Subject: Covered loading arm for our machining cells

Hello,

We build loading cells for machine tools and sell them through dealers, who install and service them with their own fitters. We need a floor-standing six-axis industrial arm with a protective cover, about 150 a year. It works two shifts amid chips, oil mist and coolant splash. Bare arms get dirty and corrode, so everything up to the tool must be covered. One fitter must be able to change the cover in the cell with the tool left on.

The arm carries 200 kg at the flange, tool included, and reaches 2.6 m from its turning axis to the wrist centre. We need at least ±150° at the base and 220° at the elbow, so that it can reach back to a second machine. Speeds should be at least 100°/s on the three main axes and 130°/s at the wrist. It should return to a point within 0.1 mm from the same side. Dealers fit their own tools to ISO 9409-1-160-6-M10. We also ship a two-jaw gripper for rings up to 12 kg, which must not drop them if the air fails.

Our slabs have two rows of four M20 anchors, the rows 730 mm apart and the anchors at 220 mm pitch. What stands on the floor must stay within 900 × 900 mm. Coolant collects there, so keep the arm's own foot at least 150 mm up. The whole, with cover, may weigh 1,600 kg, and the arm must hang from a single crane hook.

Our control cabinet exists: six 400 V drives, 24 V for brakes, and 6 bar air in a 4 mm hose. Its cables end in two heavy-duty size 24B connectors and one M23 plug. If power fails, the arm must hold its load, and a fitter must be able to free one axis at a time.

We can pay €42,000 to make each arm with cover and gripper, without the cabinet.

Regards,
Head of product, loading cells

# The design

## What 200 kg at 2.6 m asks

The links are 320 mm out to the shoulder, 1,125 mm to the elbow, and 1,140 mm forward and 200 mm up to the wrist centre. With the shoulder at its 85° limit, reach is 320 + 1,125 × sin 85° + √(1,140² + 200²) = 2,598 mm.

The shoulder is the hard joint. With the forearm level, I estimate that the weights ask 4,500 N m of axis 2 upright and 11,400 N m at 85° forward. At peak torque the foot sees about 12,250 (drive) + 7,200 (balancer) + 720 kg × 9.81 × 0.32 m = 22 kN m of tilt. Shared by two rows of four anchors, that is about 17 kN an anchor in the worst direction.

## Choices that shape the arm

| Question | Chosen | Alternative | Why it loses |
|---|---|---|---|
| Shoulder weight | Spring balancer | Motor alone | 11,400 / (220 × 0.85) = 61 N m of motor, not 27 |
| | | Counterweight 0.8 m behind | 7,200 / (9.81 × 0.8) = 920 kg; the whole passes 2 t |
| Elbow drive | Motor on the elbow | Parallel rod from the shoulder | It must avoid both dead points, so it swings under 180°; 220° is asked |
| Wrist drive | Motors 5 and 6 in the wrist | Nested shafts through the forearm | They fill the bore that the air hose needs, and add bevel gears |
| Links | Ductile iron | Cast aluminium | 0.4 of the stiffness and a dearer metal; the mass limit allows iron |
| Slack in the cover | Folded tucks | Stretch cloth | The front seam would have to stretch by half |

## The balancer

Two nested coil springs give 71 N/mm. Upright they are pressed 268 mm, which is 19 kN. The line of pull then passes through axis 2 and gives no moment. At 85° they pull 35 kN on a 204 mm lever, or 7,200 N m. I estimate that at most 4,880 N m is left for the drive in any pose.

## Six axes from two motors

The cost aim favours few variants: a 27 N m motor for axes 1 to 3 and an 8 N m one for the wrist. Cycloidal reducers carry the links on their own bearings and keep lost motion small. Gearing efficiency is taken as 0.85.

| Axis | Holding need, N m | Motor through gearing, N m | Reducer rated / peak, N m | Speed, °/s | Motor, rpm |
|---|---|---|---|---|---|
| 1 | none; acceleration only | 4,590 | 3,100 / 7,800 | 110 | 3,670 |
| 2 | 4,880 (estimate) | 5,050 | 4,900 / 12,250 | 110 | 4,030 |
| 3 | 4,500 (estimate) | 4,590 | 4,900 / 12,250 | 110 | 3,670 |
| 4 | 430, wrist bent | 1,020 | 980 / 2,450 | 190 | 4,750 |
| 5 | 430 | 1,020 | 1,000 / 2,500 | 150 | 3,750 |
| 6 | 200 kg up to 0.25 m off axis | 750 | 500 / 1,250 | 210 | 3,850 |

The motors allow 4,200 and 5,000 rpm. The 430 N m is 200 × 9.81 × 0.2, plus the tilting housing.

Reducer 4 alone can't take the forearm's tilting moment, about 3,400 N m. A cast snout with a 160 × 200 mm ball bearing shares it. The forearm's 157/131 mm root then sees at most 3.4 kN m / 196 cm³ = 17 MPa at rest, and about 11.9 kN m / 196 cm³ = 61 MPa at axis 3's peak torque; ductile iron yields above 220 MPa.

## Holding and stopping

Each motor has a spring-applied brake. On axis 2 it holds 70 × 220 = 15,400 N m. Six buttons in the base free one brake each, from a supply that the stop doesn't cut.

Axis 1 ends on a sleeved pin that bends in an overrun and is replaced. Axes 2 and 3 end on polyurethane-sleeved buffers, which take about (12,250 + 4,200) / 0.215 = 77 kN from peak torque and weight. The controller must brake first. Axes 4 to 6 have software limits only.

## A cover that follows the arm

Six cloth sections each open by a zip along one seam, so the cover comes off round the tool. Steel hoops carry the skirt's neck and the hood's hem. The cover is parted at the forearm's waist, where axis 4 turns. There the elbow's strap carries a cloth flap that laps over the turning cuff; without it a painted ring 14 mm wide would lie bare. A split collar holds the cover's front end, and a stay stops that collar turning with the tool.

Six ring tucks, 90 mm deep in front, store 6 × 2 × 90 = 1,080 mm of cloth in the arm sleeve; seven more serve the wrist.

## Cables, air and gripper

The harness, 42 mm across, rises through a 78 mm tube in hollow reducer 1. It loops past shoulder and elbow, and runs through reducer 4 and the forearm. At axis 5 it lies in a spiral. Air crosses axis 6 in a rotary feed whose front repeats the flange's pilot, dowel and hole pattern; the tool's screws pass through it.

The bought gripper closes by spring and opens by air. Its friction, 2 × 1,250 × 0.15 = 375 N, is three times a 12 kg ring's weight.

## Materials and processes at 150 a year

| Pieces | Material | Process and what it asks |
|---|---|---|
| Base, frame, arm links, wrist housings, balancer can | Ductile iron | Sand cast round cores; 1.1° draft, 4 mm stock on most milled faces |
| Stand, lids, plates, brackets | Mild steel S235 | Laser or plasma cut; stand pads faced after welding |
| Stop and buffer pins | 42CrMo4 | Turned, quenched and tempered |
| Other pins, piston, tool flange, motor shafts | C45 | Turned |
| Spur gears | 16MnCr5 | Hobbed, case hardened; flanks not ground |
| Motor housings, shields, caps; collar, gripper plate | Aluminium 6061-T6 | Turned or milled |
| Balancer springs | Spring steel | Hot coiled; peened and preset outside |
| Cover | Coated fabric | Cut to pattern, shaped, sewn |

Reducers, motor kits, brakes, encoders, bearings, seals, connectors, gripper and air feed are bought.

## Assembly and service

1. Build the motors on a bench.
2. Bolt the frame to the base from beneath, then close the base with its floor and connector plates.
3. Set it on the stand, and add motor 1, the shoulder's reducer, the lower arm, motor 2 and the balancer.
4. Add elbow with forearm, then wrist, then gripper.
5. Fit the cover from the base upward.

One M24 eye on the elbow, rated 1,800 kg, lifts the bare arm, about 1,220 kg. Fuses and the encoders' cell are changed from outside the connector plate with all cables plugged in.

## Check against the brief

| Target | Verdict |
|---|---|
| 200 kg at the flange | Missed with the air feed on, which sets the load 0.058 m ahead: 200 × 9.81 × 0.058 = 114 N m more ask 4,994 of 4,900 N m on axis 2 and 4,614 of 4,590 on axis 3. Stiffer balancer springs and a stronger large motor must give that. Without the feed to be tested: axes 2 and 3 have almost no reserve (4,880 of 4,900 and 4,500 of 4,590 N m) |
| 2.6 m reach | Met, 2,598 mm, to the brief's rounding |
| Base ±150°, elbow 220° | Met, ±170° and 250° |
| 100 and 130°/s | Missed at full load on rated power, the rest to be tested: geared for 110 and at least 150°/s, but 5.5 kW gives 27 N m only up to 1,950 rpm, and axis 2 asks 4,880 × 1.75 / 0.85 = 10 kW at 100°/s. The large motor must give that through a whole lift; it will cost more, and may outgrow the cabinet's drives |
| 0.1 mm from the same side | To be tested; gear play on axis 1 alone is 0.24 / 130 / 38.5 × 2,600 = 0.12 mm if approached from both sides |
| Tool flange | Met, ISO 9409-1-160-6-M10; with the air feed and collar on, the tool's screws must be 58 mm longer, and its first 54 mm must turn inside the collar's 200 mm bore |
| 12 kg rings, air failure | Met for holding, with combined moves slowed. With the arm straight and axes 2, 3 and 5 all at full speed, the grip would be 375 / 12 / √(9.81² + (1.125 × 1.92² + 1.14 × 3.84² + 0.46 × 6.46²)²) = 0.8 times the pull, and the ring would fly off; 2 is usual. So while the gripper is closed, the controller slows combined moves until the grip is twice the pull; one main axis alone may run at 100°/s, with 375 / 12 / (9.81 + 1.6 × 1.75²) = 2.1. Sudden stops with a ring are to be tested |
| Anchors; 900 × 900 mm | Met for places and size, 793 × 770 mm; the buyer must still say whether slab and anchors bear 17 kN each |
| Foot 150 mm up | Met, 200 mm |
| 1,600 kg | Met, 1,380 kg estimated; stronger stops and motors may add 220 kg at most |
| One hook | Met, with the cover off and the arm in its lifting pose |
| Cabinet connections | Met for connector sizes and hose; contact layout and encoder signals to be matched to the cabinet |
| Hold without power, free one axis | Met; axis 3's brake, the nearest to its limit, holds 70 × 200 = 14,000 N m against 4,614. Freeing then takes a 24 V battery at the base's M12 socket. A freed axis can sink under its load, and axis 2 can also rise under the balancer's pull, so arm and load must be held first, and a plate at the buttons must say so |
| Cover changed with the tool on | Met; by one fitter alone, to be tested |
| All covered up to the tool | Met from the foot up, with the flap at the waist; the stand is only painted |
| Chips, mist, splash, two shifts | To be tested; the life of reducers, balancer springs and harness is to be worked out from the buyer's work cycle |
| €42,000 | Not costed; served by two motor sizes, iron castings and unground gears. Suppliers' prices must be summed before release, with the stronger motor in them |

Weak spots:
- A heavy tool whose centre of gravity lies ahead of the flange needs a reduced payload while the forearm is level. Axis 2's last 20 N m are gone 20 / (200 × 9.81) = 0.01 m ahead, and the air feed alone sets every tool 0.058 m ahead. The balancer needs stiffer springs for this, and for any weight that lower arm and elbow motor gain. To size them I ask the buyer: how far ahead will the 200 kg lie?
- The stops aren't sized for a blow at full speed. They must be, with 200 kg at full reach; base, frame and lower arm may grow heavier, and the slab's anchors must be checked for the blow.
- The cloth keeps in the motors' heat, while their rated torque holds for open air. How warm they get under the cover must be worked out before the stronger motor is chosen.
- The waist and collar have 1 mm running gaps, not seals, and the hood is open below. If the splash test finds coolant inside, the gaps need sealing lips, and the hood a cloth ring from its hem that slides round the neck, since the hood turns with axis 1.
- Release buttons, fuses and plugs lie behind the skirt, whose hem must be lifted; the plugs push its cloth out. So a trapped person can't be freed fast yet: the skirt needs a flap that lifts at the buttons, cut clear of the plugs, and the battery a place beside it.

The model that follows doesn't yet have the stronger stops and large motor, the stiffer balancer springs, the skirt's flap, the battery's place, or the plate at the buttons. I hold back its release until these are settled, and the buyer has said how far ahead the load lies and what slab and anchors bear.

design.py (build123d, millimetres) builds the pieces and their assembly, and ends with product, the parts list, where each made piece names the folder of its shop programs. Its other words: bodies: what moves as one, the first standing still; joins: how the copies of a body hold; joints: a tree, each at 0 in the pose drawn; loops: pins that close a linkage; couples: gears, screws, belts and cables; springs: their two ends; cables: drawn only; order: each copy with the way it comes from, and how far; show: about six seconds of the product at work; stands: false if it is held, hung or bolted down; mounted: what a wall, door or bench holds; slings: cloth or cord fast to two bodies; bends: pressed aside as the other moves; yearly: how many are made in a year; spec: the ratings, loads, sizes and flows of such a product; drives: what moves each axis; tools: tool points with their payload. Part 1 of 6:

FILE: design.py
"""Six-axis industrial arm, 200 kg at 2.6 m, in a sewn cover of silver cloth, with a two-jaw gripper."""

import math
from bisect import bisect
from collections import defaultdict, namedtuple
from functools import cache
from heapq import heapify, heappop, heappush
from itertools import accumulate
from operator import mul
from types import SimpleNamespace as Sizes

from build123d import *


# ---- Axes. In a link's frame X is forward, Y is to the arm's left and Z is up.
SHOULDER_OUT, SHOULDER_UP = 320, 780
LOWER_ARM, ELBOW_UP, FOREARM, HAND = 1125, 200, 1140, 200
POSE = {1: -90, 2: -25, 3: 28, 4: 0, 5: 87, 6: -20}
RANGE = {1: (-170, 170), 2: (-65, 85), 3: (-180, 70), 4: (-300, 300), 5: (-125, 125), 6: (-360, 360)}
SPEED = {1: 110, 2: 110, 3: 110, 4: 190, 5: 150, 6: 210}
PAYLOAD = 200

# ---- Shop sizes
DRAFT, STOCK, LEAD = 1.1, 4, 1  # degrees on patterns; machining stock; lead-in chamfer
SLIP, RUN, TIGHT = 0.04, 0.1, 0.03  # on the diameter: a close fit, a running fit or a wide spigot in its seat, a press fit
K5, END_PRESS = 0.01, 0.02  # what a ground journal is larger than its bearing, and a motor shaft's end than the gear that is pressed on it
PITCH = {3: 0.5, 4: 0.7, 5: 0.8, 6: 1, 8: 1.25, 10: 1.5, 12: 1.75, 14: 2, 16: 2, 20: 2.5, 24: 3}
CLEAR = {3: 3.4, 4: 4.5, 5: 5.5, 6: 6.6, 8: 9, 10: 11, 12: 13.5, 16: 17.5, 20: 22, 24: 25}  # ISO 273
HEAD = {3: (5.5, 2.5), 4: (7, 3), 5: (8.5, 4), 6: (10, 5), 8: (13, 6), 10: (16, 8), 12: (18, 10), 16: (24, 14), 20: (30, 17)}  # ISO 4762: head, key
GAUGE = {1: 10, 2: 10, 3: 10, 4: 6, 5: 6, 6: 6}  # mastering: at an axis's zero a gauge pin slides through a reamed hole in each of its two links
SHEET, CORD, HOLD = 3.04, 2, 8.5  # lids and brackets; O-rings; the holes by which a large casting is bolted down for milling

# ---- Cycloidal reducers: z = 0 is the back of the case flange, the output looks down
REDUCER = {
    1: Sizes(size=320, d=440, flange=40, seat=380, back=45, nose=35, out=85, case=(412, 16, 12), carrier=320, bolts=(260, 16, 16), bore=150, hollow=120, gear=(135, 8, 8), ratio=38.5, torque=(3100, 7800), kg=(36, 52, 4)),
    2: Sizes(size=500, d=325, flange=35, seat=270, back=50, nose=35, out=80, case=(298, 16, 12), carrier=230, bolts=(180, 12, 16), bore=46, hollow=0, ratio=220, torque=(4900, 12250), kg=(18, 38, 1)),
    3: Sizes(size=500, d=325, flange=35, seat=270, back=50, nose=35, out=80, case=(298, 16, 12), carrier=230, bolts=(180, 12, 16), bore=46, hollow=0, ratio=200, torque=(4900, 12250), kg=(18, 37, 1)),
    4: Sizes(size=100, d=250, flange=25, seat=205, back=25, nose=20, out=53, case=(228, 12, 10), carrier=170, bolts=(124, 8, 12), bore=90, hollow=66, gear=(78, 6, 6), ratio=45, torque=(980, 2450), kg=(8, 9.5, 1.5), through=True),
    5: Sizes(size=100, d=208, flange=22, seat=166, back=18, nose=24, out=53, case=(187, 12, 10), carrier=140, bolts=(105, 12, 10), bore=36, hollow=0, ratio=60, torque=(1000, 2500), kg=(5, 7.6, 0.4), through=True),
    6: Sizes(size=50, d=162, flange=20, seat=128, back=24, nose=16, out=42, case=(145, 12, 8), carrier=108, bolts=(80, 8, 10), bore=34, hollow=0, ratio=110, torque=(500, 1250), kg=(2.6, 4.1, 0.3)),
}  # case, bolts, gear: bolt circle, count, thread; torque: rated, peak; kg: case, carrier, input; through: its carrier is bolted from the input side

FACE_RING = {1: 170, 2: 96, 3: 96, 4: 144, 5: 124, 6: 50}  # bore of the O-ring between each carrier and its link

# ---- Servo motors: z = 0 is the mounting face, the shaft looks down
LARGE = Sizes(name="Large", kw=5.5, torque=27, rpm=4200, square=180, corner=236, flange=18, pilot=114.3, spigot=8, bolts=(200, 12), body=178, length=170, stator=156, air=112, stack=(50, 150), turns=16,
              hub=45, bearing=(35, 72, 17), front=13, seal=52, end=(24, 20, 52), key=(8, 7, 25), shield=20, ties=(167, 5, 40), brake=(134, 48, 25, 70), brake_bolts=(112, 5, 50),
              cap=156, lip=8, roof=256, tail=278, encoder=(52, 12, 16), leads=(69, 8), sockets=(44, -20), wave=(71.6, 61, 0.8, 3), preload=(6.1, 200), kg=(8.1, 6.2, 3.9, 0.2))
SMALL = Sizes(name="Small", kw=2.5, torque=8, rpm=5000, square=116, corner=152, flange=12, pilot=95, spigot=7, bolts=(130, 8), body=114, length=125, stator=96, air=68, stack=(36, 111), turns=11,
              hub=32, bearing=(25, 52, 15), front=7, seal=40, end=(19, 15, 41), key=(6, 6, 20), shield=14, ties=(105, 4, 30), brake=(74, 32, 15, 16), brake_bolts=(62, 4, 35),
              cap=96, lip=6, roof=183, tail=200, encoder=(37, 10, 12), leads=(40, 6), sockets=(28, -16), wave=(51.6, 43.5, 0.7, 2.4), preload=(3.9, 135), kg=(2.2, 1.55, 0.8, 0.1))
# end: d, shoulder, tip; ties, brake_bolts: circle, thread, length; brake: d, length, bore, N m; encoder: d, bore, length; kg: stator, rotor, brake, encoder
# wave: d, bore, thickness and fitted height of the washer that preloads both bearings; preload: its free height, and N as fitted
MOTOR = {1: LARGE, 2: LARGE, 3: LARGE, 4: SMALL, 5: SMALL, 6: SMALL}
EARTH_LEAD = -10  # the angle at which it passes the shield
CAP_WALL, BODY_RING_Z, TAIL_PLAY = 4, 22, 0.6  # motor 5 goes through its wall tail first, and is sealed on its body; shield and cap are so much smaller
# nut: the coupling thread, its pitch and length. A motor's power and signal connectors differ in nut and foot, so that neither plugs nor sockets can be swapped.
PLUG = {"M40": Sizes(thread=32, nut=(40, 1.5, 10), d=44, rise=26, reach=40, length=70, use="power", rating="6 poles, 70 A 630 V"),
        "M23": Sizes(thread=20, nut=(23, 1, 7), d=26, rise=18, reach=26, length=42, use="signal", rating="17 poles, 9 A 125 V"),
        "M17": Sizes(thread=14, nut=(17, 1, 6), d=21, rise=14, reach=18, length=30, use="power", rating="6 poles, 20 A 630 V"),
        "M12": Sizes(thread=12, nut=(12, 1, 6), d=15, rise=12, reach=16, length=32, use="signal", rating="8 poles, 2 A 30 V")}

# ---- Spur gears. Their flanks stay as hobbed and hardened, since the shop has no gear grinder
PINION = {"Large": Sizes(module=2.5, teeth=20, width=30, hub=11), "Small": Sizes(module=2, teeth=24, width=21, hub=14)}
CENTRE_GEAR = {1: Sizes(module=2.5, teeth=104, width=28), 4: Sizes(module=2, teeth=80, width=20)}
IDLER, WHEEL = Sizes(module=2, teeth=76, width=18, bearing=(20, 47, 14)), Sizes(module=2, teeth=60, width=18, bore=24, key=(8, 7, 18))
BACKLASH, GEAR_PILOT, INPUT_PROUD = 0.12, 3, 8
OFFSET = {k: CENTRE_GEAR[k].module * (CENTRE_GEAR[k].teeth + PINION[MOTOR[k].name].teeth) / 2 for k in (1, 4)}
IDLER_X = -IDLER.module * (WHEEL.teeth + IDLER.teeth) / 2
MOTOR_5_X = IDLER_X - IDLER.module * (IDLER.teeth + PINION["Small"].teeth) / 2
INPUT_GEAR = Sizes(axes=(2, 3, 6), play=0.5, end=-20, seat=-14, screw={"Large": 60, "Small": 30})  # seat, screw: of the M6 screw that draws it onto the motor's shaft
WASHER = Sizes(d=28, t=4.76)  # holds a gear on its shaft, under an M6 screw

# ---- Stand
STAND = Sizes(high=200, w=670, l=770, top=19.05, plate=12.7, wall_x=320, rail=(105, 344), slot=(36, 70), slot_z=94, slot_pitch=150, anchor=22, anchor_x=365, anchor_pitch=220)
PAD = Sizes(at=(285, 292.5), w=100, l=140, t=30, raw=31.75, pitch=75, dowel=16)  # under the foot's corners
DIAMOND = Sizes(high=20, land=3, waist=11)  # the second dowel bears only across the line to the first, and lets their pitch be 0.1 off

# ---- Base, from its foot
FOOT = Sizes(w=660, l=750, t=37, corner=60, dowels=[(side * PAD.at[0], side * PAD.at[1]) for side in (-1, 1)],
             bolts=[(x * PAD.at[0], y * PAD.at[1] + k * PAD.pitch / 2) for x in (-1, 1) for y in (-1, 1) for k in (-1, 1)])
BASE_TOP, BASE_ROOF, BASE_WALL, BASE_R = 260, 224, 22, (290, 228)
RECESS = {1: 6, 2: 6, 3: 6, 4: 4, 5: 3, 6: 4}  # how deep each carrier sits in its link
BOX = Sizes(w=340, end=560, high=200, wall=14, rim=33, sill=32)
FLOOR = Sizes(r=304, t=4.76, screws=(584, 14), boards=((-45, 395), (-45, 480)), post=18, drain=(115, 420), earth=(-128, 450))  # closes the base from below
FOAM = Sizes(t=3, pressed=2, w=24)  # the gaskets of floor plate and connector plate
# The pin of axis 1 meets the lug at 170.5 degrees. It bears the peak torque with 750 MPa; in an overrun it crumples at 14,000 N m, takes up to 5 kJ, and is replaced.
STOP = Sizes(r=266, d=35, sleeve=50, foot=42, socket=64, boss=43, spread=20, top=395, screw=228, lug=(38, 290, 53))
GAUGE_RIB = Sizes(r=262, angle=63, boss=16)  # angle: in the frame, beside motor 1, where the pin drops in from above
GUIDE = {1: Sizes(d=90, bore=78, seat=24, length=214, seal=(110, 12)), 4: Sizes(d=60, bore=52, seat=18, length=135, seal=(75, 8))}
APRON = Sizes(r=306, bore=200, circle=424)
PANEL = Sizes(w=330, h=184, z=102, t=4.76, screws=(300, 160), power=((-72, -44), (72, -44)), signal=(-20, 4), air=(40, 4), inlet=(80, 4), earth=((-110, 4), (110, 4)),
              row=44, buttons=(-120, 25), fuses=(34, 24), cell=(114, 44))  # buttons, fuses: the first of the upper row, and their pitch
POWER = Sizes(w=140, h=43, rise=29, cutout=(112, 35), holes=(130, 32))  # heavy-duty connector, size 24B
BOARD = Sizes(w=126, h=64, t=1.6, corner=2, holes=(116, 54), pitch=17.5, plugs=-18, inlet=(56, 0), outlet=(-56, 0))
BUTTON, INLET = Sizes(d=16, pitch=1, head=(18, 2), depth=26), Sizes(d=16, pitch=1.5, head=(20, 4), depth=15)  # the brake release buttons, and the M12 socket for their spare supply
# The three fuses and the encoders' back-up cell lie under screw caps in the connector plate, and are changed from outside with all cables plugged in.
FUSE, CELL = Sizes(d=14, pitch=1, head=(18, 10), depth=32), Sizes(d=14.5, length=50.5, plug=(-20, 19))  # plug: where its leads end on the measuring board
FUSES = {"Release fuse": (3.15, "Brake board", (0, 27)), "Brake fuse": (6.3, "Brake board", (56, -14)), "Board fuse": (0.5, "Measuring board", (58, 15))}  # amperes, board, and its leads' place there
CELL_CASE = Sizes(d=24, pitch=1.5, head=(30, 6), depth=62, bore=15, floor=-58, spring=(8.4, 10, 6), cap=(18, 1, 7.5), knob=(26, 8))  # spring: bore, d and fitted length; cap: its thread, pitch and length

# ---- Harness
CLIP = Sizes(d=32, w=15, t=1, liner=1.8, screw=27, end=34, cheek=162, arm=(310, 860), pad=20)  # each clip closes up to 1 under its bundle, so that the liner grips
TRUNK_CLIP = Sizes(d=41, screw=30, end=37)  # in the base, so that twisting doesn't reach the terminals
WRIST_CLIP = Sizes(d=17, screw=18, end=25, at=(-135, 20), face=114)
LINER = Sizes(t=4, proud=4)  # in the lower arm's windows
POWER_D, SIGNAL_D, EARTH_D = {"Large": 15, "Small": 12}, 6, 4.5  # screened servo cable for flexing, 4 x 4 and 4 x 1.5 mm2, each with the brake's pair
BUSH_T, GRIP = 12, 0.4  # rubber bushes grip the cables in the forearm's mouth and in the support hub

# ---- Turning frame
DRUM_R, DECK, MOTOR_PAD = 235, 450, 50
DRUM_Z = BASE_TOP - RECESS[1] + REDUCER[1].out
GEAR_ROOM = {1: (310, 29), 4: (180, 23)}  # diameter, and the wall between it and the motor
CHEEK = Sizes(r=177, out=60, motor=25, wall=31, web=(45, 15))  # the round cheek of axes 2 and 3: faces to the right and to the left
# A buffer is a sleeved pin in a socket. A lug of the lower arm cradles it square to its path, so that peak torque and weight press with 80 kN: 33 MPa on the hard sleeve, and 160 in the pin.
DAMPER = Sizes(d=90, core=60, length=45, face=133, boss=42, rib=15, pin=50, socket=56, head=41, beyond=1.5)  # core: the pin in its sleeve; beyond: degrees from a range's end to the stop
DAMPER_AT = {2: [(215, 166), (215, 140)], 3: [(210, 55)]}  # for the lower and the upper end: radius, and angle forward from upright; the one buffer of axis 3 serves both
GAUGE_LUG = Sizes(r=198, boss=17, angle={2: 90, 3: 270})
BEAM = Sizes(at=(-282, 440), slope=11, r=(26, 38), bolts=62)  # carries the horn, between the swing of the can and the stop pin's top; r: at its ends and in its middle
BRACKET = Sizes(angles=(45, 150, 280), holes=(190, 215), w=36, t=9.53, start=178, bend=15, pad=70)

# ---- Balancer
PIVOT, BALANCER_Y = (-300, 660), -200
EAR = Sizes(r=210, angle=11, boss=48, face=184, pin=45, seat=20)
CAN = Sizes(r=148, bore=268, front=308, wall=28, rear=-330, boss=48, guide=(60, 100), nose=343, shoulder=156, journal=50, bush=(55, 30), lid=19.05, bolts=(282, 8, 8), spigot=16)
# guide: d and inner end of the tube that reaches into the springs. Its two bushes, one at each end, carry rod and piston clear of the can.
SPRINGS = {"Outer": Sizes(wire=27, outer=260, coils=9.75, seat=0), "Inner": Sizes(wire=21, outer=198, coils=13, seat=8)}
# Together 71 N/mm. Free, they are 3.8 and 4.9 mean diameters long; flat and centred at both ends, a spring under 5.1 buckles at no load.
# They are hot coiled, and sent out to be shot peened and preset. At the end of the range the wire sees 660 MPa (770 inside the coil, 420 with the arm upright), and each is over 60 from solid.
SPRING_ROOM, SPRING_PRELOAD, SPRING_PLAY = 614, 268, 1.5  # from piston to can while the arm is upright; how far each spring is pressed then; between its end coils and what centres them
ROD = Sizes(d=38.1, thread=24, stud=34, bush=(42, 30))
PISTON = Sizes(d=260, t=16, spigot=18, hub=(70, 28), rod=18, head=(26, 17))  # rod: where the rod's end stands; head: the counterbore of its screw
EYE = Sizes(r=52, t=38.1, neck=48, length=70, bearing=(45, 68, 32), outer=25, ball=60, shoulder=62)  # ISO 12240-1 GE 45: its outer ring is narrower than its inner
CIRCLIP = Sizes(t=2.5, groove=(71, 2.65), w=6.1, lug=7.8, gap=9, hole=3)  # DIN 472 68 x 2.5
HORN_T = 38.1

# ---- Lower arm: x along it, y to the rear, z outward from the parting
ARM_PARTING, ARM_WALL = 165, 14
HUB = Sizes(r=148, top=92, pocket=216, wall=30, lid=266, screws=(244, 6, 6))
ARM_ROWS = [(0, -128, 128, -20, 80), (170, -126, 130, -22, 88), (380, -124, 112, -22, 104), (600, -122, 98, -22, 106), (820, -118, 102, -22, 98), (980, -120, 120, -22, 86), (LOWER_ARM, -124, 124, -20, 80)]
ARM_WINDOWS, WINDOW = (430, 740), (150, 76)
STOP_LUG = [(16, -66, 16), (124, 0, 14), (44, 10, 14)]  # root, heel and tip: from the buffer's middle along its path and outward, and radius

# ---- Elbow housing and forearm
GEAR_CASE = Sizes(rear=160, front=240, r=133, lobe=80)
# The bare arm is lifted by one eye on the elbow, brakes closed, with axis 1 at 0, axis 2 at -10 and axis 3 at 70 degrees. The eye is then upright, 1.3 m above the centre of gravity, and the arm hangs level within 2 degrees.
EYE_BOLT = Sizes(d=24, length=36, collar=(50, 18), ring=(90, 50), high=90)  # DIN 580
LIFT = Sizes(angle=150, r=205, y=-30, pad=76, thread=42)  # its pad on the cheek
TUBE = Sizes(d=170, bore=146, root=(157, 131), wall=38, flange=256, flange_t=22, pilot=170, spigot=5, bolts=(232, 8, 12), bush=150)
# Forearm, wrist and 200 kg ask 3,400 N m of tilting moment. The snout's bearing takes 2,000 of them, and leaves reducer 4 with 1,400 of the 2,450 that it allows.
SNOUT = Sizes(d=208, bore=188, flange_t=37, bearing=(160, 200, 20), sunk=7, shoulder=170, gauge=200)
WAIST, CUFF = 590, Sizes(d=214, w=22, gap=7)  # where the cover turns with axis 4, from axis 3

# ---- Wrist: widths from the middle plane
WRIST_REAR, FORK, THROAT = -370, 94, -160
GEAR_TRAY = Sizes(floor=118, rim=190, r=(122, 94), wall=13, boss=150)
CABLE_TRAY = Sizes(floor=116, rim=156, r=(84, 87), wall=12)
CABLE_WAY = Sizes(half=42, wall=14, roof=114)  # from the neck to the cable tray
SUPPORT = Sizes(bearing=(80, 110, 16), float=1, bore=48, recess=4, head=90, bolts=(62, 4, 6), slot=28)  # reducer 5 alone locates the tilt housing
TILT = Sizes(r=83, motor=85, front=129, inner=68, outer=90, drive=77, idle=50, gauge=(59, -70.5), lug=(92, 125, 10), lead=1.5)
FLANGE = Sizes(d=200, pilot=100, bolts=(160, 6, 10), dowel=10, wall=10)  # ISO 9409-1-160-6-M10

# ---- Collar and gripper, from the face of the flange
UNION = Sizes(d=196, bore=80, length=58, ring=230, rear=12, flat=113, inlet=(108, 42), outlet=(62, 240))  # the rotary air feed; inlet, outlet: radius and angle
STAY = Sizes(w=56, bend=4, z=26, holes=12)  # keeps the feed's ring, and with it the collar, from turning
COLLAR = Sizes(d=260, neck=248, top=UNION.length, step=80, end=112, bore=200, dowel=6, split=-20, bolts=(216, 4, 5))
ADAPTER = Sizes(d=206, bore=178, wall=14, end=127, bolts=(190, 6, 6))
PLATE = Sizes(d=206, t=21, notch=(120, 12, 9), bore=100, bolts=(120, 4, 6))
GRIPPER = Sizes(d=140, t=39, rim=(148, 4), cylinder=70, jaw=(30, 46, 40), lug=52, stroke=(-4, 12), holes=(20, 42), port=(220, 18), kg=12)
ELBOW = Sizes(w=14, long=19, high=22, mouth=(12, 13))  # the air fitting on the gripper's side
FINGER = Sizes(t=14, w=66, length=84, pad=(10, 26), corner=14)
HOSE, DRAIN_HOSE = Sizes(d=4, way=6), 10
STEM, NOSE = Sizes(d=48, length=30, pilot=30, grooves=(10, 20), groove=(2, 0.8), bead=(51, 4)), Sizes(d=50, length=80, lip=55)

# ---- Cover. Each section is a near and a far panel, sewn together in the arm's middle plane. x is the room's, z is above the foot.
# A row runs from the front seam (x, z) to the back seam (x, z); then, for the near and the far panel: how far it stands out, how square it is (2: round), where its crown lies.
CLOTH = 1
EASE, SEAM = 1.1, 12  # of the patterns: on the girth, and the allowance at each edge
ZIP, STRAP = Sizes(w=6, t=2.5, under=("Wrist sleeve", "Wrist bag")), Sizes(w=10, t=1.5)  # in the back seams or under the wrist, and round the cuffs
FLAP = Sizes(rise=2.5, slope=12, w=42)  # on the elbow's strap at the waist: it stands 1 clear of the strap that turns; w: strap and flap together
HOOP = Sizes(r=439, z=320, w=25.4, t=6.35)
NECK = Sizes(r=APRON.r, z=BASE_TOP + SHEET, w=63.5, t=3)
TILT_4 = math.radians(POSE[2] + POSE[3])
ELBOW_AT = (-SHOULDER_OUT - LOWER_ARM * math.sin(math.radians(POSE[2])), SHOULDER_UP + LOWER_ARM * math.cos(math.radians(POSE[2])))


def on_axis_4(reach):
    return ELBOW_AT[0] - reach * math.cos(TILT_4) - ELBOW_UP * math.sin(TILT_4), ELBOW_AT[1] - reach * math.sin(TILT_4) + ELBOW_UP * math.cos(TILT_4)


def level(z, x0, x1, near, far, *shape):
    return (x0, z, x1, z, near, far, *(shape or (2, 2, 0, 0)))


def upright(x, z0, z1, near, far, *shape):
    return (x, z0, x, z1, near, far, *(shape or (2, 2, 0, 0)))


def round_row(z, r, x=0):
    return level(z, x - r - CLOTH, x + r + CLOTH, r + CLOTH, r + CLOTH)


def waist_row(reach):
    (x, z), r = on_axis_4(reach), CUFF.d / 2 + CLOTH
    return upright(x, z - r / math.cos(TILT_4), z + r / math.cos(TILT_4), r, r)


def collar_row(down):
    x, z = on_axis_4(FOREARM)
    row = round_row(z - HAND - down, COLLAR.neck / 2, x)
    return (*row[2:4], *row[:2], *row[4:])


SKIRT_ROWS = [level(5, -362, 362, 415, 620, 20, 3.4, 0, 0), level(125, -360, 360, 412, 620, 20, 3.4, 0, 0), level(145, -352, 352, 400, 618, 12, 3.4, 0, 0), level(215, -328, 328, 348, 612, 4, 3.4, 0, 0),
              level(245, -314, 314, 318, 470, 2.4, 2.4, 0, 0), round_row(NECK.z, NECK.r), round_row(NECK.z + NECK.w, NECK.r)]
COVER_ROWS = [round_row(HOOP.z, HOOP.r), round_row(HOOP.z + HOOP.w, HOOP.r), level(375, -460, 490, 470, 462, 2, 2.1, -0.25, 0.05), level(450, -482, 626, 478, 478, 2, 3.7, -0.39, 0.25),
              level(570, -522, 692, 450, 465, 1.8, 4, -0.48, 0.5), level(700, -534, 690, 425, 455, 1.7, 3.8, -0.55, 0.58), level(805, -528, 675, 390, 430, 1.65, 3.8, -0.64, 0.52), level(862, -524, 450, 345, 385, 1.65, 3.6, -0.66, 0.1),
              level(888, -526, 90, 245, 340, 1.9, 3.4, -0.45, 0),
              level(930, -528, -66, 140, 320, 2.2, 3.4, 0, 0.1), level(985, -540, -20, 135, 310, 2.2, 3.4, 0, 0.2), level(1070, -505, -5, 120, 325, 2.2, 3.2, 0, 0.3), level(1140, -415, 20, 110, 330, 2.2, 3, 0, 0.3),
              level(1280, -365, 85, 100, 335, 2.2, 3, 0, 0.3), level(1430, -300, 145, 90, 345, 2.2, 3, 0, 0.35),
              level(1540, -250, 202, 90, 330, 2.2, 2.8, 0, 0.66), (-260, 1620, 310, 1680, 170, 300, 2.2, 3.1, 0.2, 0.74), (-255, 1680, 435, 1780, 390, 300, 2, 3.4, 0.3, 0.35), (-225, 1755, 460, 2005, 385, 300, 2, 3, 0.2, 0.3),
              (-245, 1810, 340, 2180, 285, 230, 2, 2.6, 0.2, 0.2), (-295, 1835, 105, 2250, 190, 150, 2, 2.2, 0.25, 0.05), (-345, 1845, -120, 2188, 120, 120, 2, 2, 0, 0), (-385, 1852, -300, 2130, 118, 118, 2, 2, 0, 0), waist_row(WAIST - CUFF.w - 6), waist_row(WAIST - CUFF.gap),
              waist_row(WAIST + CUFF.gap), waist_row(WAIST + CUFF.w + 6), upright(-498, 1850, 2090, 125, 128), upright(-550, 1825, 2125, 150, 180, 2.2, 2.4, 0, 0), upright(-630, 1800, 2130, 190, 225, 2.4, 3, 0, 0), upright(-700, 1815, 2105, 207, 235, 2.8, 3.4, 0, 0),
              upright(-760, 1818, 2080, 198, 240, 3.1, 3.8, 0, 0), (-795, 1780, -885, 2092, 194, 242, 3, 3.6, 0.05, 0.05), (-825, 1755, -1030, 2090, 192, 248, 2.9, 4, 0, 0.25), (-840, 1728, -1140, 1960, 188, 255, 2.9, 4, 0.1, 0.25),
              (-855, 1712, -1130, 1805, 145, 225, 2.3, 3, 0, 0.2), (-860, 1698, -1128, 1715, 135, 150, 2, 2.2, 0, 0), collar_row(COLLAR.top), collar_row(COLLAR.step - 2)]
GOLDEN = (math.sqrt(5) - 1) / 2
# first, last: its rows; ends: the planes of its ends; cuffs: whether one more row lies flat on a ring there; grid: steps along and across; corners: of the near and the far panel's facets;
# cut: the length of its patterns at the front and the back seam, before trimming; gathers: where, how long, how many; creases: how many, and their half length along and across, in per cent
SECTION = {
    "Skirt": Sizes(cut=(610, 610), rows=SKIRT_ROWS, first=0, last=5, ends="ZZ", cuffs=(0, 1), grid=(40, 110), corners=(1100, 750), gathers=[(99, -24, 20)], creases=(40, 14, 4), drape=0.6),
    "Hood": Sizes(cut=(720, 1550), rows=COVER_ROWS, first=1, last=9, ends="ZZ", cuffs=(1, 0), grid=(72, 128), corners=(2000, 1150), gathers=[(3, 12, 24)], creases=(90, 9, 5), drape=-0.3),
    "Arm sleeve": Sizes(cut=(1940, 1200), rows=COVER_ROWS, first=9, last=15, ends="ZZ", cuffs=(0, 0), grid=(64, 58), corners=(1200, 920), gathers=[], creases=(40, 9, 10), drape=0.6),
    "Elbow bag": Sizes(cut=(900, 1860), rows=COVER_ROWS, first=15, last=23, ends="ZX", cuffs=(0, 1), grid=(88, 84), corners=(1500, 800), gathers=[(99, -9, 7)], creases=(46, 8, 8), drape=0.3),
    "Wrist sleeve": Sizes(cut=(1170, 500), rows=COVER_ROWS, first=26, last=31, ends="XX", cuffs=(1, 0), grid=(34, 58), corners=(880, 730), gathers=[(3, 22, 8), (98, -22, 13)], creases=(18, 18, 10), drape=0),
    "Wrist bag": Sizes(cut=(300, 950), rows=COVER_ROWS, first=31, last=37, ends="XZ", cuffs=(0, 1), grid=(60, 68), corners=(950, 600), gathers=[(1, 12, 13), (96, -12, 9)], creases=(22, 10, 10), drape=1),
}
# The cloth that the axes draw out lies in ring tucks, folded inward and not stitched. first: their first row of the grid; then their depths at the front seam, at the sides and at the back seam
# Pulled taut at the ends of the ranges, the cover needs 2,750 in front and 3,960 behind from hem to waist, and 1,090 under the wrist from waist to collar. Its seams measure 2,870, 4,060 and 1,150.
TUCKS = {"Arm sleeve": Sizes(first=10, front=(90,) * 6, flank=30, back=34), "Wrist sleeve": Sizes(first=8, front=(33, 39, 43, 46, 50, 53, 56), flank=20, back=8)}
TUCK_GAP, TUCK_CLOTH = 1, 0.8  # the cloth is pressed thinner in them
# Folds: height, width, then the spots that they run through, along and across their panel in per cent
FOLDS = {
    "Skirt": [(16, 16, 62, 10, 46, 16, 36, 27), (20, 16, 82, 23, 73, 25, 70, 33, 72, 39), (-12, 16, 85, 26, 76, 31), (16, 16, 61, 27, 59, 31, 47, 35), (12, 14, 35, 28, 42, 31, 48, 34), (14, 14, 67, 35, 49, 35),
              (14, 14, 52, 38, 65, 44, 76, 49), (10, 16, 35, 39, 45, 48, 46, 56), (16, 15, 79, 58, 64, 61, 48, 68), (12, 14, 76, 66, 60, 66), (12, 14, 63, 46, 66, 55, 74, 59), (8, 20, 54, 0, 8, 1, 8, 16),
              (7, 16, 28, 31, 29, 45, 25, 63)],
    "Hood": [(10, 13, 59, 6, 72, 20, 86, 50), (-10, 12, 63, 21, 70, 29, 77, 42), (18, 17, 61, 12, 50, 13, 29, 8, 0, 0), (14, 16, 59, 2, 37, 1, 16, 0), (14, 14, 52, 5, 54, 9, 52, 13), (15, 17, 62, 20, 45, 15, 24, 9, 0, 0),
             (20, 17, 60, 20, 41, 21, 31, 17, 7, 11), (-16, 14, 32, 19, 22, 20, 13, 20), (16, 14, 42, 22, 29, 21, 15, 21), (-22, 15, 43, 24, 29, 23, 16, 23), (38, 21, 65, 28, 42, 25, 26, 25, 14, 27, 8, 31), (-12, 16, 59, 28, 46, 28, 34, 28),
             (20, 16, 47, 30, 56, 31, 56, 36), (18, 16, 45, 29, 36, 31, 29, 33), (14, 14, 46, 30, 48, 37), (14, 14, 40, 32, 43, 36, 41, 41), (16, 16, 32, 35, 33, 40, 33, 45), (18, 17, 56, 36, 47, 41, 36, 44),
             (14, 17, 67, 43, 55, 47, 42, 54), (-12, 14, 59, 58, 46, 58, 36, 55), (16, 17, 42, 57, 41, 67, 33, 78), (14, 16, 57, 61, 50, 64, 53, 73), (22, 19, 38, 46, 31, 51, 23, 50), (-16, 17, 31, 43, 23, 44, 18, 43),
             (18, 16, 26, 55, 27, 62, 27, 73), (-14, 16, 35, 55, 25, 55, 17, 49), (18, 16, 33, 28, 28, 32, 22, 37), (16, 16, 15, 28, 16, 32, 20, 35), (24, 19, 12, 35, 15, 40, 17, 46), (12, 13, 1, 7, 13, 16, 18, 19),
             (14, 16, 13, 49, 16, 57, 23, 67), (45, 60, 19, 27, 13, 33, 17, 41)],
    "Arm sleeve": [(22, 13, 20, 14, 55, 37, 95, 77), (-14, 12, 22, 24, 57, 45, 91, 77), (13, 13, 33, 32, 63, 56, 91, 80), (14, 17, 51, 17, 77, 28, 90, 47), (12, 13, 27, 11, 63, 3, 88, 9), (10, 12, 39, 70, 66, 76, 88, 82),
                   (8, 11, 50, 12, 44, 27), (12, 11, 15, 21, 24, 37, 37, 50, 31, 74), (15, 11, 10, 24, 15, 43, 8, 73), (15, 11, 0, 15, 7, 41, 1, 82), (12, 10, 0, 10, 0, 43, 0, 78), (10, 11, 17, 49, 23, 64, 17, 81),
                   (18, 14, 16, 0, 3, 0, 0, 0), (-10, 10, 11, 9, 0, 5), (12, 11, 18, 0, 16, 14, 13, 23)],
    "Elbow bag": [(9, 11, 99, 36, 92, 41, 85, 57), (10, 11, 98, 25, 83, 25, 76, 40), (9, 11, 98, 11, 72, 7, 39, 10), (-14, 13, 77, 52, 58, 19, 27, 14, 3, 27), (8, 12, 51, 18, 31, 17), (12, 14, 53, 0, 30, 4, 12, 14),
                  (16, 15, 54, 20, 39, 22, 25, 30), (10, 14, 55, 24, 62, 40, 64, 56), (10, 14, 42, 25, 52, 37, 57, 53), (18, 14, 46, 35, 37, 31, 27, 35), (12, 14, 32, 35, 39, 41, 44, 49), (16, 16, 23, 43, 34, 47, 40, 59),
                  (-20, 14, 20, 52, 26, 53, 32, 60), (14, 13, 19, 59, 24, 59, 29, 61), (16, 14, 26, 19, 24, 28, 17, 41, 20, 51), (12, 13, 13, 26, 15, 36, 13, 52), (18, 14, 5, 27, 5, 50, 11, 65, 18, 59), (-12, 13, 1, 32, 1, 56, 0, 78),
                  (12, 12, 3, 77, 12, 73, 18, 64), (8, 12, 58, 55, 49, 53, 41, 55)],
    "Wrist sleeve": [(8, 11, 100, 50, 76, 50, 47, 56), (7, 11, 100, 37, 74, 40, 36, 44), (9, 11, 100, 27, 73, 22, 35, 22), (24, 18, 98, 11, 73, 1, 54, 0), (16, 14, 54, 0, 45, 10, 32, 22), (-10, 11, 27, 55, 24, 39, 35, 22),
                     (12, 11, 15, 69, 2, 48, 19, 20)],
    "Wrist bag": [(16, 12, 66, 77, 73, 58, 78, 26, 74, 0), (-11, 10, 60, 67, 68, 49, 67, 21, 58, 9), (16, 12, 54, 64, 62, 46, 56, 19, 24, 4), (18, 12, 52, 44, 51, 26, 15, 12), (-14, 13, 54, 36, 30, 26, 7, 12), (12, 11, 29, 70, 43, 51, 54, 44),
                  (9, 10, 43, 66, 51, 55, 56, 45), (14, 11, 54, 42, 36, 36, 14, 36), (9, 11, 42, 44, 26, 52, 10, 60), (10, 10, 74, 86, 80, 68, 79, 50), (10, 10, 87, 84, 84, 72, 79, 51), (10, 10, 83, 59, 89, 45, 82, 27),
                  (16, 13, 98, 12, 59, 0, 18, 0)],
}
FAR_FOLDS = {"Elbow bag": [(18, 32, 4, 72, 4, 92)]}  # over the lower arm's rear stop lug


# ================================================================ Features

Seat = namedtuple("Seat", "plane at d depth cored over lead keep", defaults=(0, 0, 2 * STOCK, 0, 0))  # a round, flat-bottomed cut; cored: open already; keep: a spigot that stays
Flat = namedtuple("Flat", "plane at w h over depth corner", defaults=(2 * STOCK, 0, 0))  # a face or a pocket
Holes = namedtuple("Holes", "plane spots d depth kind head pitch lead", defaults=("drill", None, None, 0))  # drill, ream or tap, blind or through; head: counterbore and its depth
Lead = namedtuple("Lead", "plane at d depth")  # a lead-in of 30 degrees at the mouth of a bore, for an O-ring
Groove = namedtuple("Groove", "plane at d depth")  # in a bore, for a circlip; plane is its outer flank


def facing(direction, at):
    """The face that looks along direction and lies at that coordinate. Spots on it are the other two coordinates, in the order x, y, z."""
    k = "XYZ".index(direction[1])
    return k, int(direction[0] + "1"), at


def on(plane, spot):
    """The place of a spot on a face, with z out of the material."""
    k, sign, at = plane
    unit = lambda i, s=1: tuple(s * (j == i) for j in range(3))
    return Plane((*spot[:k], at, *spot[k:]), x_dir=unit(int(k == 0)), z_dir=unit(k, sign)).location


def polar(r, angle, at=(0, 0)):
    return at[0] + r * math.cos(math.radians(angle)), at[1] + r * math.sin(math.radians(angle))


def circle(d, count, at=(0, 0)):
    """Spots on a bolt circle, the first half a step off the x axis."""
    return [polar(d / 2, (k + 0.5) * 360 / count, at) for k in range(count)]


def corners(size, at=(0, 0)):
    return [(at[0] + x * size[0] / 2, at[1] + y * size[1] / 2) for x in (-1, 1) for y in (-1, 1)]


def tap_drill(d, pitch=None):
    return round(d - (pitch or PITCH[d]) + 0.001, 1)


def chamfered(corners):
    """The points of a turned outline; a corner (r, z, c) is broken by c."""
    points = []
    for before, corner, after in zip(corners[-1:] + corners[:-1], corners, corners[1:] + corners[:1]):
        here = Vector(*corner[:2])
        sides = [here + (Vector(*other[:2]) - here).normalized() * corner[2] for other in (before, after)] if len(corner) > 2 else [here]
        points += [(p.X, p.Y) for p in sides]
    return points


def turned(corners, place=Location(), mode=Mode.ADD):
    """Revolves an outline of (r, z) about the z of place."""
    with BuildSketch(Plane(place * Plane.XZ.location)) as half:
        Polygon(*chamfered(list(corners)), align=None)
    return revolve(half.sketch, Axis(place.position, Plane(place).z_dir), mode=mode)


def sleeve(bore, d, z0, z1, c=0):
    edge = (c,) if c else ()
    return [(bore / 2, z0, *edge * bool(bore)), (d / 2, z0, *edge), (d / 2, z1, *edge), (bore / 2, z1, *edge * bool(bore))]


def belt(corners, less=0):
    """The face inside a belt that runs anticlockwise round circles (x, y, r)."""
    wheels = [(Vector(x, y), r - less) for x, y, r in corners]
    if len(wheels) == 1:
        return Face(Wire.make_circle(wheels[0][1], Plane(wheels[0][0])))
    runs = []
    for (p, r), (q, s) in zip(wheels, wheels[1:] + wheels[:1]):
        out = (q - p).normalized().rotate(Axis.Z, -math.degrees(math.acos((r - s) / (q - p).length)))
        runs.append((p + out * r, q + out * s))
    return Face(Wire([edge for (a, b), (c, _) in zip(runs, runs[1:] + runs[:1]) for edge in (Edge.make_line(a, b), Edge.make_tangent_arc(b, b - a, c))]))


def oblong(x0, x1, y0, y1, r):
    return [(x0 + r, y0 + r, r), (x1 - r, y0 + r, r), (x1 - r, y1 - r, r), (x0 + r, y1 - r, r)]


def drafted(plane, corners, *reaches, start=0, mode=Mode.ADD):
    """Raises a belt's outline from start to each reach along the plane's normal, narrowing by the draft."""
    for reach in reaches:
        less = abs(reach - start) * math.tan(math.radians(DRAFT))
        loft([plane.offset(start) * belt(corners), plane.offset(reach) * belt(corners, less)], ruled=True, mode=mode)


def wedged(plane, z0, z1, half):
    """Trims what stands so far between two faces that lean in by the draft, away from the parting at the sketch's x = 0."""
    lean = half * math.tan(math.radians(DRAFT))
    with BuildSketch(plane) as wedge:
        Polygon((0, z0 - lean), (half, z0), (half, z1), (0, z1 + lean), (-half, z1), (-half, z0), align=None)
    extrude(wedge.sketch, FOREARM, both=True, mode=Mode.INTERSECT)


def hole_outline(h):
    """A hole's half section. Threads stand at their major diameter, and blind ones on a deeper core hole."""
    r, top, sunk = h.d / 2, 2 * STOCK if h.head else 1, h.head[1] if h.head else 0
    mouth = [(0, top), (h.head[0] / 2, top), (h.head[0] / 2, -sunk), (r, -sunk)] if h.head else [(0, top), (r, top)]
    if h.lead:
        mouth = [(0, top), (r + h.lead + top, top), (r, -h.lead)]
    if h.kind in ("tap", "ream"):
        core, depth = (tap_drill(h.d, h.pitch) / 2, h.depth + 2 * (h.pitch or PITCH[h.d])) if h.kind == "tap" else (r - 0.15, h.depth + 2)
        return mouth + [(r, -h.depth), (core, -h.depth), (core, -depth), (0, -depth - core * math.tan(math.radians(20)))]
    if h.kind == "ream in jig":  # to the point of a 118 degree drill
        return mouth + [(r, -h.depth), (r - 0.2, -h.depth), (0, -h.depth - (r - 0.2) * math.tan(math.radians(31)))]
    return mouth + [(r, -h.depth - 1), (0, -h.depth - 1)]


def machine(cuts, place=Location()):
    """Cuts faces, seats and holes into the part in hand."""
    for cut in cuts:
        if isinstance(cut, Seat):
            r, keep, c = cut.d / 2, cut.keep / 2, cut.lead
            wall = [(r + c + 0.5, 0.5), (r, -c)] if c and not keep else [(r, cut.over)]
            spigot = [(keep, -c), (keep - c - 0.5, 0.5)] if c and keep else [(keep, cut.over if keep else wall[0][1])]
            turned([*wall, (r, -cut.depth), (keep, -cut.depth), *spigot], place * on(cut.plane, cut.at), Mode.SUBTRACT)
        elif isinstance(cut, Flat):
            with BuildSketch(Plane(place * on(cut.plane, cut.at)).offset(-cut.depth)) as area:
                RectangleRounded(cut.w, cut.h, cut.corner) if cut.corner else Rectangle(cut.w, cut.h)
            extrude(area.sketch, cut.depth + cut.over, mode=Mode.SUBTRACT)
        elif isinstance(cut, Lead):
            cone = [(cut.d / 2 + (cut.depth + z) * math.tan(math.radians(30)), z) for z in (0.5, -cut.depth - 0.5)]
            turned([(0, cone[0][1]), *cone, (0, cone[1][1])], place * on(cut.plane, cut.at), Mode.SUBTRACT)
        elif isinstance(cut, Groove):
            turned(sleeve(0, cut.d, -cut.depth, 0), place * on(cut.plane, cut.at), Mode.SUBTRACT)
        else:
            with BuildPart() as hole:
                turned(hole_outline(cut))
            with Locations(*(place * on(cut.plane, spot) for spot in cut.spots)):
                add(hole.part, mode=Mode.SUBTRACT)


def cut_teeth(gear, z0, z1):
    """Leaves involute teeth of 20 degrees between z0 and z1; one tooth points along x."""
    m, pitch = gear.module, gear.module * gear.teeth / 2
    base, tip, root = pitch * math.cos(math.radians(20)), pitch + m, pitch - 1.25 * m
    involute = lambda r: math.tan(a := math.acos(min(base / r, 1))) - a
    half = lambda r: math.degrees((math.pi * m / 2 - BACKLASH) / (2 * pitch) + involute(pitch) - involute(r))
    low, step = max(base, root + 0.3 * m), 360 / gear.teeth
    flank = [(r, half(r)) for r in (low + (tip - low) * k / 4 for k in range(5))]
    foot = half(low) + math.degrees(0.15 * m / root)
    edges = []
    for a in (k * step for k in range(gear.teeth)):
        rise, fall = [polar(r, a - w) for r, w in flank], [polar(r, a + w) for r, w in flank[::-1]]
        edges += [Edge.make_line(polar(root, a - foot), rise[0]), Edge.make_spline([Vector(p) for p in rise]), Edge.make_three_point_arc(rise[-1], polar(tip, a), fall[0]),
                  Edge.make_spline([Vector(p) for p in fall]), Edge.make_line(fall[-1], polar(root, a + foot)), Edge.make_three_point_arc(polar(root, a + foot), polar(root, a + step / 2), polar(root, a + step - foot))]
    extrude(Pos(0, 0, z0) * Face(Wire(edges)), z1 - z0, dir=(0, 0, 1), mode=Mode.INTERSECT)


def tip_r(gear):
    return gear.module * (gear.teeth / 2 + 1)


def keyway_top(bore, key):
    """From the axis to the roof of a hub's keyway, DIN 6885."""
    return bore / 2 + key[1] / 2 - 0.2


def cut_keyway(bore, key, z0, z1):
    with Locations((0, 0, z0)):
        Box(keyway_top(bore, key), key[0], z1 - z0, align=(Align.MIN, Align.CENTER, Align.MIN), mode=Mode.SUBTRACT)


def key_floor(d, key):
    return d / 2 - key[1] / 2 - 0.5


def key_seat(d, key, z):
    """The pocket of a DIN 6885 A key in a shaft, on its +x side; its width is P9, so that the key is pressed in."""
    with BuildSketch(Plane.YZ.offset(key_floor(d, key))) as pocket:
        with Locations((0, z)):
            SlotOverall(key[2], key[0] - TIGHT, rotation=90)
    extrude(pocket.sketch, key[1], mode=Mode.SUBTRACT)


def threads_of(cuts, place=Location()):
    """The tapped holes among the cuts, as a piece lists them."""
    return [{"male": False, "d": h.d, "pitch": h.pitch or PITCH[h.d], "from": list((place * on(h.plane, s)).position), "to": list((place * on(h.plane, s) * Pos(0, 0, -h.depth)).position)}
            for h in cuts if isinstance(h, Holes) and h.kind.startswith("tap") for s in h.spots]


def make_turned(outline, cuts=()):
    with BuildPart() as part:
        turned(outline)
        machine(cuts)
    return part.part


def make_plate(face, t, cuts=()):
    with BuildPart() as part:
        extrude(face, t, dir=(0, 0, 1))
        machine(cuts)
    return part.part


def make_casting(pattern, cores, cuts):
    with BuildPart() as part:
        add(pattern)
        for core in cores:
            add(core, mode=Mode.SUBTRACT)
        machine(cuts)
    return part.part


def pierced(corners, *holes):
    """A flat blank: a belt's outline less round holes (spots, d)."""
    with BuildSketch() as blank:
        add(belt(corners))
        for spots, d in holes:
            with Locations(*spots):
                Circle(d / 2, mode=Mode.SUBTRACT)
    return blank.sketch


# ================================================================ Standard parts

@cache
def make_screw(d, length):
    """ISO 4762"""
    head, key = HEAD[d]
    with BuildPart() as part:
        turned([(0, -length), (d / 2, -length, min(0.6, d / 8)), (d / 2, 0), (head / 2, 0), (head / 2, d, d / 10), (0, d)])
        with BuildSketch(Plane.XY.offset(d)):
            RegularPolygon(key / 2, 6, major_radius=False)
        extrude(amount=-0.55 * d, mode=Mode.SUBTRACT)
    return part.part


def make_foot_bolt():
    """ISO 4017 M24 x 70"""
    with BuildPart() as part:
        turned([(0, -70), (12, -70, 0.6), (12, 0), (0, 0)])
        with BuildSketch():
            RegularPolygon(18, 6, major_radius=False)
        extrude(amount=15)
    return part.part


def make_set_screw(d, length):
    """ISO 4026"""
    with BuildPart() as part:
        turned([(0, -length), (d / 2, -length, 0.6), (d / 2, 0), (0, 0)])
        with BuildSketch():
            RegularPolygon(d / 4, 6, major_radius=False)
        extrude(amount=-0.6 * d, mode=Mode.SUBTRACT)
    return part.part


def make_eye_bolt():
    """DIN 580"""
    b, (collar, seat), (outer, inner) = EYE_BOLT, EYE_BOLT.collar, EYE_BOLT.ring
    with BuildPart() as part:
        turned([(0, -b.length), (b.d / 2, -b.length, 1.5), (b.d / 2, 0), (collar / 2, 0), (collar / 2, seat / 2), (collar / 4, seat), (0, seat)])
        with Locations(Pos(0, 0, b.high - outer / 2 + 0.5) * Rot(90, 0, 0)):
            Torus((outer + inner) / 4, (outer - inner) / 4)
    return part.part


def make_diamond_pin():
    """Its round shank is pressed into a pad of the stand; the two lands of its head lie on y."""
    p, r, head, top = DIAMOND, (PAD.dowel + TIGHT) / 2, (PAD.dowel - SLIP) / 2, PAD.t + DIAMOND.high
    with BuildPart() as part:
        turned([(0, 0), (r, 0, 1.6), (r, PAD.t), (head, PAD.t), (head, top - 4), (head - 1, top), (0, top)])
        with BuildSketch(Plane.XY.offset(PAD.t)):
            Polygon((p.land / 2, -r), (2 * r, -r), (2 * r, r), (p.land / 2, r), (p.waist / 2, 0), align=None)
            mirror(about=Plane.YZ)
        extrude(amount=p.high, mode=Mode.SUBTRACT)
    return part.part


def make_ring(bore, d, width, c=0):
    """A washer, bush, spacer or, with no bore, a dowel."""
    return make_turned(sleeve(bore, d, 0, width, c))


def make_inner_ring(bore, d, width):
    land, ridge = bore / 2 + 0.16 * (d - bore), bore / 2 + 0.3 * (d - bore)
    return make_turned([(bore / 2, 0, 0.3), (land, 0), (land, width / 4), (ridge, width / 4), (ridge, 0.75 * width), (land, 0.75 * width), (land, width), (bore / 2, width, 0.3)])


def make_outer_ring(bore, d, width):
    land, ridge, play = bore / 2 + 0.22 * (d - bore), bore / 2 + 0.3 * (d - bore) + 0.02, 0.02
    return make_turned([(land, 0), (d / 2, 0, 0.6), (d / 2, width, 0.6), (land, width), (land, 0.75 * width + play), (ridge, 0.75 * width + play), (ridge, width / 4 - play), (land, width / 4 - play)])


def make_lip_seal(shaft, d, width):
    """DIN 3760 A"""
    r = shaft / 2
    return make_turned([(r + 1.5, 0), (d / 2, 0), (d / 2, width, 0.5), (d / 2 - 1.5, width), (d / 2 - 1.5, 1.5), (r + 3, 1.5), (r + 2.5, width - 1), (r + 1, width - 1), (r, width - 2.5)])


def o_ring_groove(d, z):
    """The groove of a spigot's O-ring, for an outline that rises along z."""
    return [(d / 2, z - 1.3), (d / 2 - 0.8 * CORD, z - 1.3), (d / 2 - 0.8 * CORD, z + 1.3), (d / 2, z + 1.3)]


def make_o_ring(spigot):
    with BuildPart() as part:
        Torus(spigot / 2 - 0.3 * CORD, CORD / 2)
    return part.part


def make_face_ring(bore):
    with BuildPart() as part:
        Torus((bore + CORD) / 2, CORD / 2)
    return part.part


def make_key(w, h, length, form="A"):
    """DIN 6885, with round ends (A) or square ones (B); it lies along z with its underside at x = 0."""
    with BuildPart() as part:
        with BuildSketch(Plane.YZ):
            SlotOverall(length, w, rotation=90) if form == "A" else Rectangle(w, length)
        extrude(amount=h)
    return part.part


def make_oil_plug():
    """DIN 908 M12 x 1.5"""
    with BuildPart() as part:
        turned([(0, -12), (6, -12, 1), (6, 0), (8.5, 0), (8.5, 3, 0.5), (0, 3)])
        with BuildSketch(Plane.XY.offset(3)):
            RegularPolygon(3, 6, major_radius=False)
        extrude(amount=-7, mode=Mode.SUBTRACT)
    return part.part


def make_socket(size):
    """An angled panel socket whose mouth looks along y."""
    p = PLUG[size]
    with BuildPart() as part:
        turned([(0, -8), (p.thread / 2, -8, 0.8), (p.thread / 2, 0), (p.d / 2, 0), (p.d / 2, p.rise + p.d / 2, 3), (0, p.rise + p.d / 2)])
        turned(sleeve(0, p.nut[0], 0, p.reach), Pos(0, 0, p.rise) * Rot(-90, 0, 0))
    return part.part


def make_plug(size):
    """The keyed cable plug with its coupling nut; z = 0 is the socket's mouth."""
    p = PLUG[size]
    return make_turned([(0, 0), (p.nut[0] / 2, 0), (p.nut[0] / 2, -p.nut[2]), (p.d / 2, -p.nut[2], 0.5), (p.d / 2, 10, 0.5), (p.d / 2 - 2, 10), (p.d / 2 - 2, p.length - 8), (p.d / 2 - 4, p.length), (0, p.length)])


# ================================================================ Reducers

def carrier_race(g, play=0):
    r, collar = g.carrier / 2 + play, (g.carrier + g.seat) / 4 + play
    return [(r, -g.flange - g.nose / 2 - play), (collar, -g.flange - g.nose / 2 - play), (collar, g.back / 2 + play), (r, g.back / 2 + play)]


def reducer_ring_z(k):
    g = REDUCER[k]
    return -g.flange - g.nose / 2 if k == 5 else g.back / 2


def make_reducer_case(k):
    g = REDUCER[k]
    seat, front, groove = (g.seat - RUN) / 2, -g.flange - g.nose, o_ring_groove(g.seat, reducer_ring_z(k))
    groove = [(min(r, seat), z) for r, z in groove]
    outside = [(seat, front, LEAD), *groove * (k == 5), (seat, -g.flange), (g.d / 2, -g.flange, LEAD), (g.d / 2, 0, LEAD), (seat, 0), *groove * (k != 5), (seat, g.back, LEAD)]
    inside = [(g.carrier / 2 + 0.03, g.back), *carrier_race(g, 0.03)[::-1], (g.carrier / 2 + 0.03, front)]
    return make_turned(outside + inside, [Holes(facing("+Z", 0), circle(*g.case[:2]), CLEAR[g.case[2]], g.flange)])


def carrier_holes(k):
    g = REDUCER[k]
    spots, d = circle(*g.bolts[:2]), g.bolts[2]
    if hasattr(g, "through"):
        return [Holes(facing("+Z", g.back), spots, CLEAR[d], g.back + g.out, head=(HEAD[d][0] + 2, d + 2))]
    return [Holes(facing("-Z", -g.out), spots, d, 2 * d, "tap")]


def make_reducer_carrier(k):
    g = REDUCER[k]
    r, bore = g.carrier / 2, g.bore / 2
    outside = [(r - RUN / 2, -g.out, LEAD), (r - RUN / 2, -g.flange - g.nose), (r, -g.flange - g.nose), *carrier_race(g), (r, g.back)]
    groove = [(FACE_RING[k] / 2 + CORD / 2 + side * 1.3, deep * CORD - g.out) for side, deep in ((-1, 0), (-1, 0.8), (1, 0.8), (1, 0))]
    return make_turned(outside + [(bore, g.back), (bore, 5.05), (bore + 4, 5.05), (bore + 4, -5.05), (bore, -5.05), (bore, -g.out), *groove], carrier_holes(k))


def input_top(k):
    """How far the input shaft stands out behind the case flange."""
    g = REDUCER[k]
    if k in INPUT_GEAR.axes:
        return (TILT.front - TILT.motor if k == 6 else CHEEK.out + CHEEK.motor) - MOTOR[k].end[1]
    return g.back + (INPUT_PROUD if g.hollow else GEAR_PILOT)


def input_holes(k):
    g, top = REDUCER[k], input_top(k)
    if g.hollow:
        return [Holes(facing("+Z", top), circle(*g.gear[:2]), g.gear[2], 2 * g.gear[2], "tap")]
    return [Holes(facing("+Z", top + WHEEL.width - 0.5), [(0, 0)], 6, 16, "tap")] if k == 5 else []


def make_reducer_input(k):
    g, top = REDUCER[k], input_top(k)
    r = (g.bore - SLIP) / 2
    outside = [(g.hollow / 2, -20), (r, -20), (r, -5), (r + 3, -5), (r + 3, 5), (r, 5), (r, top, 0.5)]
    with BuildPart() as part:
        if g.hollow:
            turned(outside + [(g.hollow / 2, top)])
        else:  # a keyed stub for the wheel
            turned(outside + [((WHEEL.bore - SLIP) / 2, top), ((WHEEL.bore - SLIP) / 2, top + WHEEL.width - 0.5, 0.5), (0, top + WHEEL.width - 0.5)])
            with Locations((key_floor(WHEEL.bore, WHEEL.key), 0, top)):
                Box(WHEEL.key[1], WHEEL.key[0] - TIGHT, WHEEL.width, align=(Align.MIN, Align.CENTER, Align.MIN), mode=Mode.SUBTRACT)
        machine(input_holes(k))
    return part.part


def make_input_gear(k):
    """It comes loose with its reducer and has no bearing there: the motor's shaft carries it, and its teeth slide into mesh as the motor goes in. They aren't drawn"""
    g, m, top = INPUT_GEAR, MOTOR[k], input_top(k)
    r, (d, shoulder, tip) = REDUCER[k].bore / 2 - g.play, m.end
    floor = top - tip + shoulder - 2
    with BuildPart() as part:
        turned([(0, g.end), (r, g.end, LEAD), (r, top, 0.5), (d / 2, top, 0.5), (d / 2, floor), (0, floor)])
        cut_keyway(d, m.key, floor + 2, top)
        machine([Holes(facing("-Z", g.end), [(0, 0)], CLEAR[6], floor - g.end, head=(11, g.seat - g.end))])
    return part.part

# ================================================================ Servo motors

def rear_bearing_z(m):
    return m.length - 4


def wave_washer_z(m):
    return rear_bearing_z(m) + m.bearing[2]


def motor_housing_outline(m):
    bore, d, w = m.bearing
    groove = [(min(r, (m.pilot - RUN) / 2), z) for r, z in o_ring_groove(m.pilot, -m.spigot / 2 + 0.5)]
    waist = [(min(r, (m.body - RUN) / 2), z) for r, z in o_ring_groove(m.body, BODY_RING_Z)] * (m is SMALL)
    outside = [((m.pilot - RUN) / 2, -m.spigot, LEAD), *groove, ((m.pilot - RUN) / 2, 0), (m.corner / 2, 0), (m.corner / 2, m.flange), ((m.body - RUN) / 2, m.flange), *waist, ((m.body - RUN) / 2, m.length, 0.5)]
    inside = [(m.stator / 2, m.length, LEAD), (m.stator / 2, m.stack[0]), (m.stator / 2 - 2.5, m.stack[0]), (m.stator / 2 - 2.5, m.front + w), (d / 2, m.front + w, 0.5), (d / 2, m.front),
              (d / 2 - 4, m.front), (d / 2 - 4, m.front - 1.5), (bore / 2 + 4, m.front - 1.5), (bore / 2 + 4, 7 - m.spigot), (m.seal / 2, 7 - m.spigot), (m.seal / 2, -m.spigot, 0.5)]
    return outside + inside


def motor_housing_holes(m):
    return [Holes(facing("+Z", m.length), circle(m.ties[0], 4), m.ties[1], 3.2 * m.ties[1], "tap"), Holes(facing("-Z", 0), circle(m.bolts[0], 4), CLEAR[m.bolts[1]], m.flange)]


def make_motor_housing(m):
    with BuildPart() as part:
        turned(motor_housing_outline(m))
        Box(m.square, m.square, 4 * m.length, mode=Mode.INTERSECT)
        machine(motor_housing_holes(m))
    return part.part


def motor_shield_outline(m):
    d, z, floor, back, r = m.bearing[1], rear_bearing_z(m), wave_washer_z(m) + m.wave[3], m.length + m.shield, (m.body - TAIL_PLAY) / 2
    return [(d / 2, z, 0.5), ((m.stator - RUN) / 2, z, 0.5), ((m.stator - RUN) / 2, m.length), (r, m.length, 0.5), (r, back, 0.5),
            (m.cap / 2 - CAP_WALL - SLIP / 2, back), (m.cap / 2 - CAP_WALL - SLIP / 2, back + 2, 0.5), (d / 2 - 4, back + 2, 0.5), (d / 2 - 4, floor), (d / 2, floor)]


def brake_z(m):
    return m.length + m.shield + 2


def brake_spots(m):
    return [polar(m.brake_bolts[0] / 2, a) for a in (60, 180, 300)]


def outboard(spot, r):
    return tuple(v * r / math.hypot(*spot) for v in spot)


def lead_spots(m):
    """Where the phases, the thermistor's cores and the stator's earth lead pass the shield."""
    return [*(outboard(spot, m.leads[0]) for _, spot in socket_spots(m)), polar(m.leads[0], EARTH_LEAD)]


def motor_shield_holes(m):
    top = facing("+Z", brake_z(m))
    return [Holes(facing("+Z", m.length + m.shield), circle(m.ties[0], 4), CLEAR[m.ties[1]], m.shield), Holes(top, brake_spots(m), m.brake_bolts[1], 2.6 * m.brake_bolts[1], "tap"),
            Holes(top, lead_spots(m), m.leads[1], m.shield + 6)]


def make_motor_shield(m):
    return make_turned(motor_shield_outline(m), motor_shield_holes(m))
